**Kick-off: 500 mL conical flask with screw cap**

Teaching and routine laboratories keep breaking glass Erlenmeyer flasks. They want a reusable one that survives the bench, for mixing, swirling and storing solutions. We plan 40,000 a year. It is a cheap everyday item, so cost weighs heavily in every choice.

**Use**
- Holds 500 mL, with at least 120 mL free above that for swirling.
- The level can be seen through the wall, with marks at 200, 300, 400 and 500 mL, true within 5%.
- A 50 mm magnetic stirring bar can turn on the floor.
- Stands on a 10° slope in any direction, capped, empty or with 500 mL. It must not rock when capped and then warmed by 10 K.

**Size**
- Fits a 125 mm circle and a 205 mm shelf, cap on.
- At most 90 g, empty, with cap.

**Closure**
- The neck has the GL 45 thread (DIN 168, 45 x 4 mm), so that customers' lined GL 45 caps fit.
- Our cap must also close GL 45 bottles with a 30 mm bore.
- No drop escapes in 15 minutes upside down.
- Closing at 3.1 N·m does no harm. Next day it opens with 2 N·m or less.
- Any pressure escapes while at least one full turn of thread still holds.
- Nothing may come loose in the washer.

**Environment**
- Cold room at 4 °C, machine washing at 60 °C, and steam at 121 °C for 20 minutes with the cap loose.
- Contents and cleaning include water, 70% ethanol and dilute bleach.
- It is not a pressure or vacuum vessel.

Processes and suppliers are open.

The designer's answer:

The loads are small. Full, the flask weighs 5.7 N, of which 4.9 N is liquid. What will decide this design is steam, a seal on a cheaply made mouth, and a base that stays steady.

**A material that bears steam**

Steam at 121 °C removes most cheap plastics. High-density polyethylene melts only about 10 K above that and would sag. Polycarbonate is clearer, but repeated steam and alkaline washing break it down. Polymethylpentene bears everything here but costs more. Polypropylene melts near 160 °C, stands water, ethanol and dilute bleach, and is clear enough in a thin wall to show a level. I use it for both pieces: natural for the flask, blue for the cap.

**How wide, how steep**

The GL 45 thread sets a neck of about 41 mm. From there I choose a cone of 17.5° half-angle and a body of 112 mm. A 100 mm body at the same slope holds only about 425 mL below the neck, and with the same neck it would brim over before 500 mL. A 125 mm body just fits the shelf, but adds about 15 g of wall and passes the 90 g limit. At 112 mm the cone would meet the neck 127 mm up, and about 603 mL fits below that. The bore of 37.8 mm adds 59 mL up to the rim at 179 mm. Brimful is therefore about 660 mL, with 160 mL free over the top line.

Between the shoulder and the cap there are 28 mm of plain neck to hold. Pouring hardly loads it: even with the full 5.7 N hung at the base, 142 mm from the hand, the moment is 0.8 N·m. Over a section modulus of π × 19.7² × 1.6 ≈ 1,950 mm³ that is 0.4 MPa.

**Making a hollow wider than its mouth**

The inside is 109 mm across and the mouth 38 mm, so no solid core could come out. Injection blow moulding would give an exact neck, but needs two sets of tooling, which is hard to carry at 40,000 a year. Extrusion blow moulding needs one two-part mould, and I accept a mouth that varies. The wall is 1.6 mm. The body is blown to about three times the parison's diameter, so the heel gets a 12.5 mm radius, and the parison must be programmed to put material there. The round thread is coarse enough to form in the mould. I draw it plain at 45 mm and the bore straight behind it, though the blown wall will follow the ridge.

**Feet instead of a ring**

A blown base has a pinch-off weld across it, and a warm, closed flask bulges downward. Both must stay off the bench, so the base is recessed by 3 mm. A round recess is an undercut for the two mould halves: it needs a separate base insert, or has to be forced off them while soft. I run the recess straight out through the heel at front and back, along the mould's pull. That leaves two curved feet on a circle of about 87 mm. Their undersides rise inward by 3°, to keep the contact on that circle under pressure; at 0.3 mm deep, this slight undercut slips off the mould.

The price is stability to front and back. After rounding, the feet reach only 22 mm each way from the centre. The capped, empty flask has its centre of mass about 77 mm up, so it tips at atan(22/77) = 16°. With 500 mL the centre drops to about 42 mm and the angle is about 27°, counting the liquid's shift. A full ring would give 29° empty. Sixteen still clears the 10° asked for, so I keep the simpler mould.

Inside, the recess makes a flat plateau 59 mm wide, on which the 50 mm bar can turn. A bar that wanders off it drops into the trough over a foot.

**A scale that cannot wash off**

Printing would need surface treatment and another operation. I form the lines in the mould: round grooves 0.25 mm deep, which leave 1.35 mm of wall. They span 28° in the middle of the front half, so their ends draw freely. Worked from the inside shape, they stand 26.9, 40.5, 57.4 and 80.4 mm above the bench. The lowest is the hardest to hold: at 200 mL, 5% is 10 mL, or 1.25 mm of height. An even 0.2 mm of extra wall uses about 3 mL of that.

**Sealing a mouth I cannot hold exactly**

A liner would seal, but it can drop out in the washer. A cylindrical plug needs an exact bore: if the bore came out 0.5 mm a side small, it would have to stretch by almost 3%. I put a cone of 30° half-angle under the cap's top instead. Its tip is 36.7 mm across, so it finds the 37.8 mm mouth, and then it wedges in. A bore 0.5 mm a side off only moves the contact 0.9 mm up or down the cone, whose sloping face is 2.3 mm high.

The closed position has 0.2 mm of squeeze a side. The rim is then still 1.7 mm below the cap's ceiling, so the cone is both seal and stop. With a friction coefficient of 0.25, thread and cone resist at arms of about 6.1 and 9.5 mm. A firm 2.2 N·m therefore gives 2,200 / 15.6 ≈ 140 N of axial force. The thread's lead angle is 1.7° against a friction angle of 14°, so the cap stays put.

Opening releases the squeeze after 0.35 mm, or 31°. At half a turn the cone's tip is clear above the rim. About 2.6 turns of full thread are engaged when closed, so two still hold while it vents.

On a glass bottle the cone cannot enter the 30 mm bore. Its tip lies 3 mm below the ceiling and lands on the rim.

**The cap**

The cap is injection moulded on a core that unscrews. The thread runs out through the shoulder at the core's end, and the cone widens toward its root, so nothing catches. Eight soft facets, 48.6 mm across flats, serve the fingers and stop the cap turning with the core. The wall behind the thread is 1.5 mm at the flats and 2 mm at the corners. The mould parts round the 52 mm flange, away from the seal.

**Assembly**

Trim the mouth and let the flask finish shrinking. Gauge thread, mouth and heel wall, and test for pinholes. Check the lines on samples with weighed water. Inspect the cap's cone for flash, then screw the cap down with a torque-limited chuck. There are no bought parts.

**Check against the brief**

- Free volume: met, 160 mL.
- Marks within 5%: met as drawn; wall scatter to be tested with weighed water.
- Level visible: to be tested on moulded walls.
- Stirring bar: met, 59 mm of flat, with the troughs as a weakness.
- 10° slope: met, 16° at worst.
- No rocking when 10 K warmer: to be tested. The pressure is about 5 kPa with vapour, and I estimate 2 mm left under the middle.
- Size: met, 112 mm and 182.7 mm.
- Mass: met, 80 g.
- Lined GL 45 caps: met on thread, with a rim 1.9 mm wide to seal on. Plugs and pouring rings for a 30 mm bore will not fit.
- Our cap on GL 45 bottles: fits; the seal is to be tested.
- Upside down for 15 minutes: to be tested.
- 3.1 N·m closing: to be tested; the thin skirt is the place to watch.
- Opening at 2 N·m or less: to be tested. Polypropylene creeps, so I expect about half the closing torque, and some seal force goes with it.
- Venting: met, two turns still engaged.
- Nothing loose in the washer: met, the cap is one piece.
- Washing, steam and chemicals: met by the material; repeated steaming is to be tested for shape.
- Cold room: to be tested; polypropylene turns brittle near 0 °C, so a knock at 4 °C is the case to try.
- Cost: not costed. The programmed parison and unscrewing core are the items to price.

design.py (build123d, millimetres) builds the pieces and their assembly, and ends with product, the parts list, where each made piece names the folder of its shop programs. Its other words: bodies: what moves as one, the first standing still; joints: a tree, each at 0 in the pose drawn; holds_by: the pair that keeps a setting, or hand, or load; stops: copies that meet at the end of a range; order: each copy with the way it comes from, and how far; show: about six seconds of the product at work; comes_out: pulls right out; carries: the load of its use; yearly: how many are made in a year; spec: the ratings, loads, sizes and flows of such a product.

FILE: design.py
"""Conical flask, 500 mL, polypropylene, with a GL 45 screw cap."""
from math import cos, pi, radians, tan

from build123d import *


# Thread GL 45, DIN 168: round form 1.36 deep, one start, right hand
THREAD_D = 45  # neck 44.7 and cap 45.3, both drawn plain at one size
PITCH = 4
TURNS = 3
THREAD_L = TURNS * PITCH
SPIGOT_D = 41.6  # plain end of the neck, just under the thread's root
SPIGOT_L = 2
RUN_OUT = 1.5  # slope at each end of the thread

# Flask
BODY_D = 112
HEEL_R = 12.5
CONE_ANGLE = 17.5
NECK_D = 41
BLEND_R = 10
RIM_Z = 179
WALL = 1.6
BORE_D = NECK_D - 2 * WALL  # the wide mouth of a plastic flask; the GL 45 bore of 30 is that of thick glass necks
THREAD_TOP = RIM_Z - SPIGOT_L
THREAD_END = THREAD_TOP - THREAD_L

# Base: the push-up runs out through the heel at front and back, since the blow mould has no base insert to draw
PUSH_UP = 3  # keeps the pinch-off weld, and the bulge of a warm, closed flask, off the bench; flat, for a stirring bar
PUSH_UP_W = 72  # between the feet
RAMP_ANGLE = 30
BASE_R = 5
FOOT_D = 86  # the circle on which both feet stand
DISH_ANGLE = 3  # the feet rise inward, so that they stay on that circle under pressure

# Graduation
MARKS_ML = (200, 300, 400, 500)  # true levels over this base
MARK_ARC = 28
MARK_R = 0.6
MARK_DEPTH = 0.25
MARK_TURN = 8.5

# Cap
CAP_H = 25.6
FACETS = 8
CAP_AF = 48.6
CORNER_R = 18
TOP_CORNER_R = 11
BEVEL_H = 4.5
BEVEL_W = 2.4
EDGE_R = 0.6
FLANGE_D = 52
FLANGE_H = 2
FLANGE_R = 0.8
RING_D = 37
RING_R = 0.8
RING_DEPTH = 0.15
CAP_TURN = 5
DRAFT = 0.5
TOP_T = 2  # leaves the 23.6 of depth of a GL 45 cap
CEILING_D = 41.2  # keeps the wall of the top through the bevel
PLAY = 0.3  # a side, over the thread's crests
LEAD_IN = 0.5
ROOT_R = 0.4

# Sealing cone: the thread wedges it into the flask's mouth, so it takes up the scatter of the bore; half a turn back it stands open and vents
SEAL_H = 3  # GL 45 seal, 3 below the ceiling: on a bottle with a bore of 30 its tip seals on the rim
SEAL_ANGLE = 30
SEAL_FACE = 2.3  # height of the sloping face
SEAL_TIP = 0.5
SEAL_ENTRY = 1.3  # of the tip into the mouth, when closed
SQUEEZE = 0.2  # a side: what mouth and cone give at the closing torque
CEILING_Z = CAP_H - TOP_T
TIP_Z = CEILING_Z - SEAL_H
SEAT_Z = TIP_Z + SEAL_ENTRY
CAP_Z = RIM_Z - SEAT_Z


def cone_r(z, inset=0):
    """Radius at height z of the cone that is tangent to the heel."""
    a = radians(CONE_ANGLE)
    return BODY_D / 2 - HEEL_R + (HEEL_R - inset) / cos(a) - (z - HEEL_R) * tan(a)


def cone_z(r, inset=0):
    """Height at which that cone has radius r."""
    return (cone_r(0, inset) - r) / tan(radians(CONE_ANGLE))


def make_form(inset, finish):
    """Base, heel, cone and neck as a solid, up to the points that finish the neck."""
    neck, ramp = NECK_D / 2 - inset, radians(RAMP_ANGLE)
    foot, heel, blend = (FOOT_D / 2, inset), (cone_r(inset, inset), inset), (neck, cone_z(neck, inset))
    with BuildPart() as form:
        with BuildSketch(Plane.XZ) as section:
            Polygon((0, inset + FOOT_D / 2 * tan(radians(DISH_ANGLE))), foot, heel, blend, *finish, (0, RIM_Z), align=None)
            for corner, radius in ((foot, HEEL_R - inset), (heel, HEEL_R - inset), (blend, BLEND_R + inset)):
                fillet(section.vertices().sort_by_distance(corner)[0], radius)
        revolve(axis=Axis.Z)
        # Push-up, blended into feet and heel
        with BuildSketch(Plane.XZ) as push_up:
            with Locations((0, inset + PUSH_UP)):
                Trapezoid(PUSH_UP_W + 2 * PUSH_UP / tan(ramp) + 2 * inset * tan(ramp / 2), 2 * PUSH_UP, RAMP_ANGLE, align=(Align.CENTER, Align.MAX))
            fillet(push_up.vertices().group_by(Axis.Y)[-1], BASE_R + inset)
        extrude(amount=BODY_D, both=True, mode=Mode.SUBTRACT)
        fillet(form.edges(Select.NEW), BASE_R - inset)
    return form.part


def make_room():
    """What the liquid fills."""
    # Straight behind the thread, where the blown wall follows the ridge
    return make_form(WALL, [(BORE_D / 2, RIM_Z)])


def level(ml):
    """Height of the liquid at that volume, worked down from the top of the cone."""
    z = cone_z(NECK_D / 2) - BLEND_R
    spare = make_room().split(Plane.XY.offset(z), Keep.BOTTOM).volume - 1000 * ml
    return cone_z((cone_r(z, WALL) ** 3 + 3 * spare * tan(radians(CONE_ANGLE)) / pi) ** (1 / 3), WALL)


def make_outside():
    """The face that the blow mould forms."""
    crest, spigot = THREAD_D / 2, SPIGOT_D / 2
    with BuildPart() as outside:
        add(make_form(0, [(NECK_D / 2, THREAD_END - RUN_OUT), (crest, THREAD_END), (crest, THREAD_TOP - RUN_OUT),
                          (spigot, THREAD_TOP), (spigot, RIM_Z)]))
        # Graduation: shallow round grooves, which draw from the mould and leave no notch
        with BuildSketch(Plane.XZ.rotated((0, 0, -90 - MARK_ARC / 2))):
            with Locations([(cone_r(z, MARK_DEPTH - MARK_R), z) for z in map(level, MARKS_ML)]):
                Circle(MARK_R)
        revolve(axis=Axis.Z, revolution_arc=MARK_ARC, mode=Mode.SUBTRACT)
    return outside.part


def make_flask():
    with BuildPart() as flask:
        add(make_outside())
        add(make_room(), mode=Mode.SUBTRACT)
    return flask.part


def make_cap():
    thread, slope, wedge = THREAD_D / 2, tan(radians(DRAFT)), tan(radians(SEAL_ANGLE))
    tip = BORE_D / 2 + SQUEEZE - SEAL_ENTRY * wedge
    root, bevel = tip + SEAL_FACE * wedge, CAP_H - BEVEL_H
    with BuildPart() as cap:
        # Flange
        with BuildSketch(Plane.XZ) as flange:
            Rectangle(FLANGE_D / 2, FLANGE_H, align=Align.MIN)
            fillet(flange.vertices().group_by(Axis.X)[-1], FLANGE_R)
        revolve(axis=Axis.Z)
        # Faceted grip and its bevel
        for z, inset, corner in ((FLANGE_H, 0, CORNER_R), (bevel, (bevel - FLANGE_H) * slope, CORNER_R), (CAP_H, BEVEL_W, TOP_CORNER_R)):
            with BuildSketch(Plane.XY.offset(z)) as grip:
                RegularPolygon(CAP_AF / 2 - inset, FACETS, major_radius=False, rotation=180 / FACETS)
                fillet(grip.vertices(), corner)
        loft(ruled=True)
        fillet(cap.edges().group_by(Axis.Z)[-1], EDGE_R)
        fillet(cap.faces().filter_by(Plane.XY).sort_by(Axis.Z)[1].inner_wires()[0].edges(), ROOT_R)
        # Ring in the top
        with Locations((0, 0, CAP_H + RING_R - RING_DEPTH)):
            Torus(RING_D / 2, RING_R, mode=Mode.SUBTRACT)
        # Mouth, GL 45 thread, shoulder and sealing cone, all open toward the mouth for the core
        with BuildSketch(Plane.XZ) as hollow:
            Polygon((0, 0), (thread + PLAY + LEAD_IN, 0), (thread + PLAY, LEAD_IN), (thread, THREAD_END - CAP_Z),
                    (thread, TIP_Z), (CEILING_D / 2, CEILING_Z), (0, CEILING_Z), align=None)
            Polygon((tip - SEAL_TIP - SEAL_H * slope, CEILING_Z), (tip - SEAL_TIP, TIP_Z), (tip, TIP_Z), (root, TIP_Z + SEAL_FACE),
                    (root + (SEAL_H - SEAL_FACE) * slope, CEILING_Z), align=None, mode=Mode.SUBTRACT)
            fillet(hollow.vertices().group_by(Axis.Y)[-1].sort_by(Axis.X)[1:], ROOT_R)
        revolve(axis=Axis.Z, mode=Mode.SUBTRACT)
    return cap.part


GL45 = {"d": THREAD_D, "pitch": PITCH}
NECK_THREAD = {"male": True, **GL45, "from": [0, 0, THREAD_TOP], "to": [0, 0, THREAD_END]}
# The cap's thread runs out in the shoulder, through the end of the core, so that the core unscrews
CAP_THREAD = {"male": False, **GL45, "from": [0, 0, THREAD_END - CAP_Z], "to": [0, 0, CEILING_Z]}

# Handling: degrees from the seat, torques in N mm, weights in N; the hand sets the closing torque
OPEN = 360 * TURNS
SEAL_FREE = round(360 * SQUEEZE / tan(radians(SEAL_ANGLE)) / PITCH)
CLOSING, THREAD_DRAG = 2200, 5
RUNNING = [[SEAL_FREE, THREAD_DRAG], [OPEN, THREAD_DRAG]]
WEIGHT, CAP_WEIGHT, LIQUID = 0.8, 0.1, 4.9
OPEN_WEIGHT = WEIGHT - CAP_WEIGHT
CAP_GRIP = {"grip": "Cap-1", "at": [CAP_AF / 2, 0, CAP_Z + CAP_H / 2], "hold": "Flask-1", "source": "worked"}
TWIST = {"joint": "cap", "by": [["Cap-1", "Flask-1"]], **CAP_GRIP}
NECK_GRIP = {"mate": "bench", "grip": "Flask-1", "at": [NECK_D / 2, 0, CAP_Z - 15], "source": "worked"}

if __name__ == "__main__":
    assembly = Compound(children=[
        Location((0, 0, 0), (0, 0, MARK_TURN)) * make_flask(),  # Flask-1
        Location((0, 0, CAP_Z), (0, 0, CAP_TURN)) * make_cap(),  # Cap-1
    ])

product = {
    "name": "Conical flask, PP, 500 mL, with screw cap",
    "yearly": 40000,
    "pieces": {
        "Flask": {"folder": "flask", "material": "PP", "finish": "milky clear #dfe4ee plastic", "threads": [NECK_THREAD]},
        "Cap": {"folder": "cap", "material": "PP", "finish": "#004a9f plastic", "threads": [CAP_THREAD]},
    },
    "bodies": {"flask": ["Flask-1"], "cap": ["Cap-1"]},
    "joints": [{"name": "cap", "type": "screw", "on": "flask", "moves": "cap", "at": [0, 0, RIM_Z], "axis": [0, 0, 1],
                "pitch": PITCH, "range": [0, OPEN], "comes_out": True, "holds_by": ["Cap-1", "Flask-1"]}],
    "stops": [{"joint": "cap", "at": 0, "between": ["Cap-1", "Flask-1"]}],
    "carries": [{"on": ["Flask-1"], "newtons": LIQUID}],  # 500 mL of water, as a load on the empty flask
    "order": [{"put": ["Flask-1"]}, {"put": ["Cap-1"], "from": [0, 0, 1], "travel": 30}],
    "show": [{"move": {"cap": OPEN}, "seconds": 3}, {"move": {"cap": 0}, "seconds": 3}],
    "spec": {
        "size": [BODY_D, BODY_D, CAP_Z + CAP_H],
        "grams": 80,
        "mates": [["Flask-1", "GL45 neck"], ["Cap-1", "GL45 cap"]],
        "wetted": ["Flask-1", "Cap-1"],
        "meets": ["water", "ethanol", "bleach", "autoclave"],  # no pressure vessel: heated or steamed only with the cap loose
        "range_c": [0, 125],  # 125 for short spells only, 100 for good
        "loads": [{"joint": "cap", "newton_metres": 3.1}],
        "acts": [
            {"act": "lift", **NECK_GRIP, "from": 0, "to": 100, "by": ["weight"], "curve": [[0, 0], [1, WEIGHT], [100, WEIGHT]]},
            {"act": "screw cap open", **TWIST, "from": 0, "to": OPEN, "curve": [[0, 0], [3, CLOSING / 2], *RUNNING]},
            {"act": "take the loose cap off", **CAP_GRIP, "mate": "GL45 neck", "from": 0, "to": SEAT_Z - THREAD_L, "by": ["weight"],
             "curve": [[0, 0], [1, CAP_WEIGHT], [SEAT_Z - THREAD_L, CAP_WEIGHT]]},
            {"act": "screw cap close", **TWIST, "from": OPEN, "to": 0, "curve": [*RUNNING[::-1], [0, CLOSING]]},
            # Swirling (mm across the circle) and pouring (degrees of tilt) are done in the air, off the bench
            {"act": "swirl 500 mL", **NECK_GRIP, "from": 0, "to": 40, "by": ["weight and slosh of the liquid"],
             "curve": [[0, WEIGHT + LIQUID], [20, WEIGHT + LIQUID + 1], [40, WEIGHT + LIQUID]]},
            {"act": "pour 500 mL", **NECK_GRIP, "from": 0, "to": 115, "by": ["weight of the liquid"],
             "curve": [[0, OPEN_WEIGHT + LIQUID], [65, OPEN_WEIGHT + LIQUID], [115, OPEN_WEIGHT]]},
        ],
    },
}
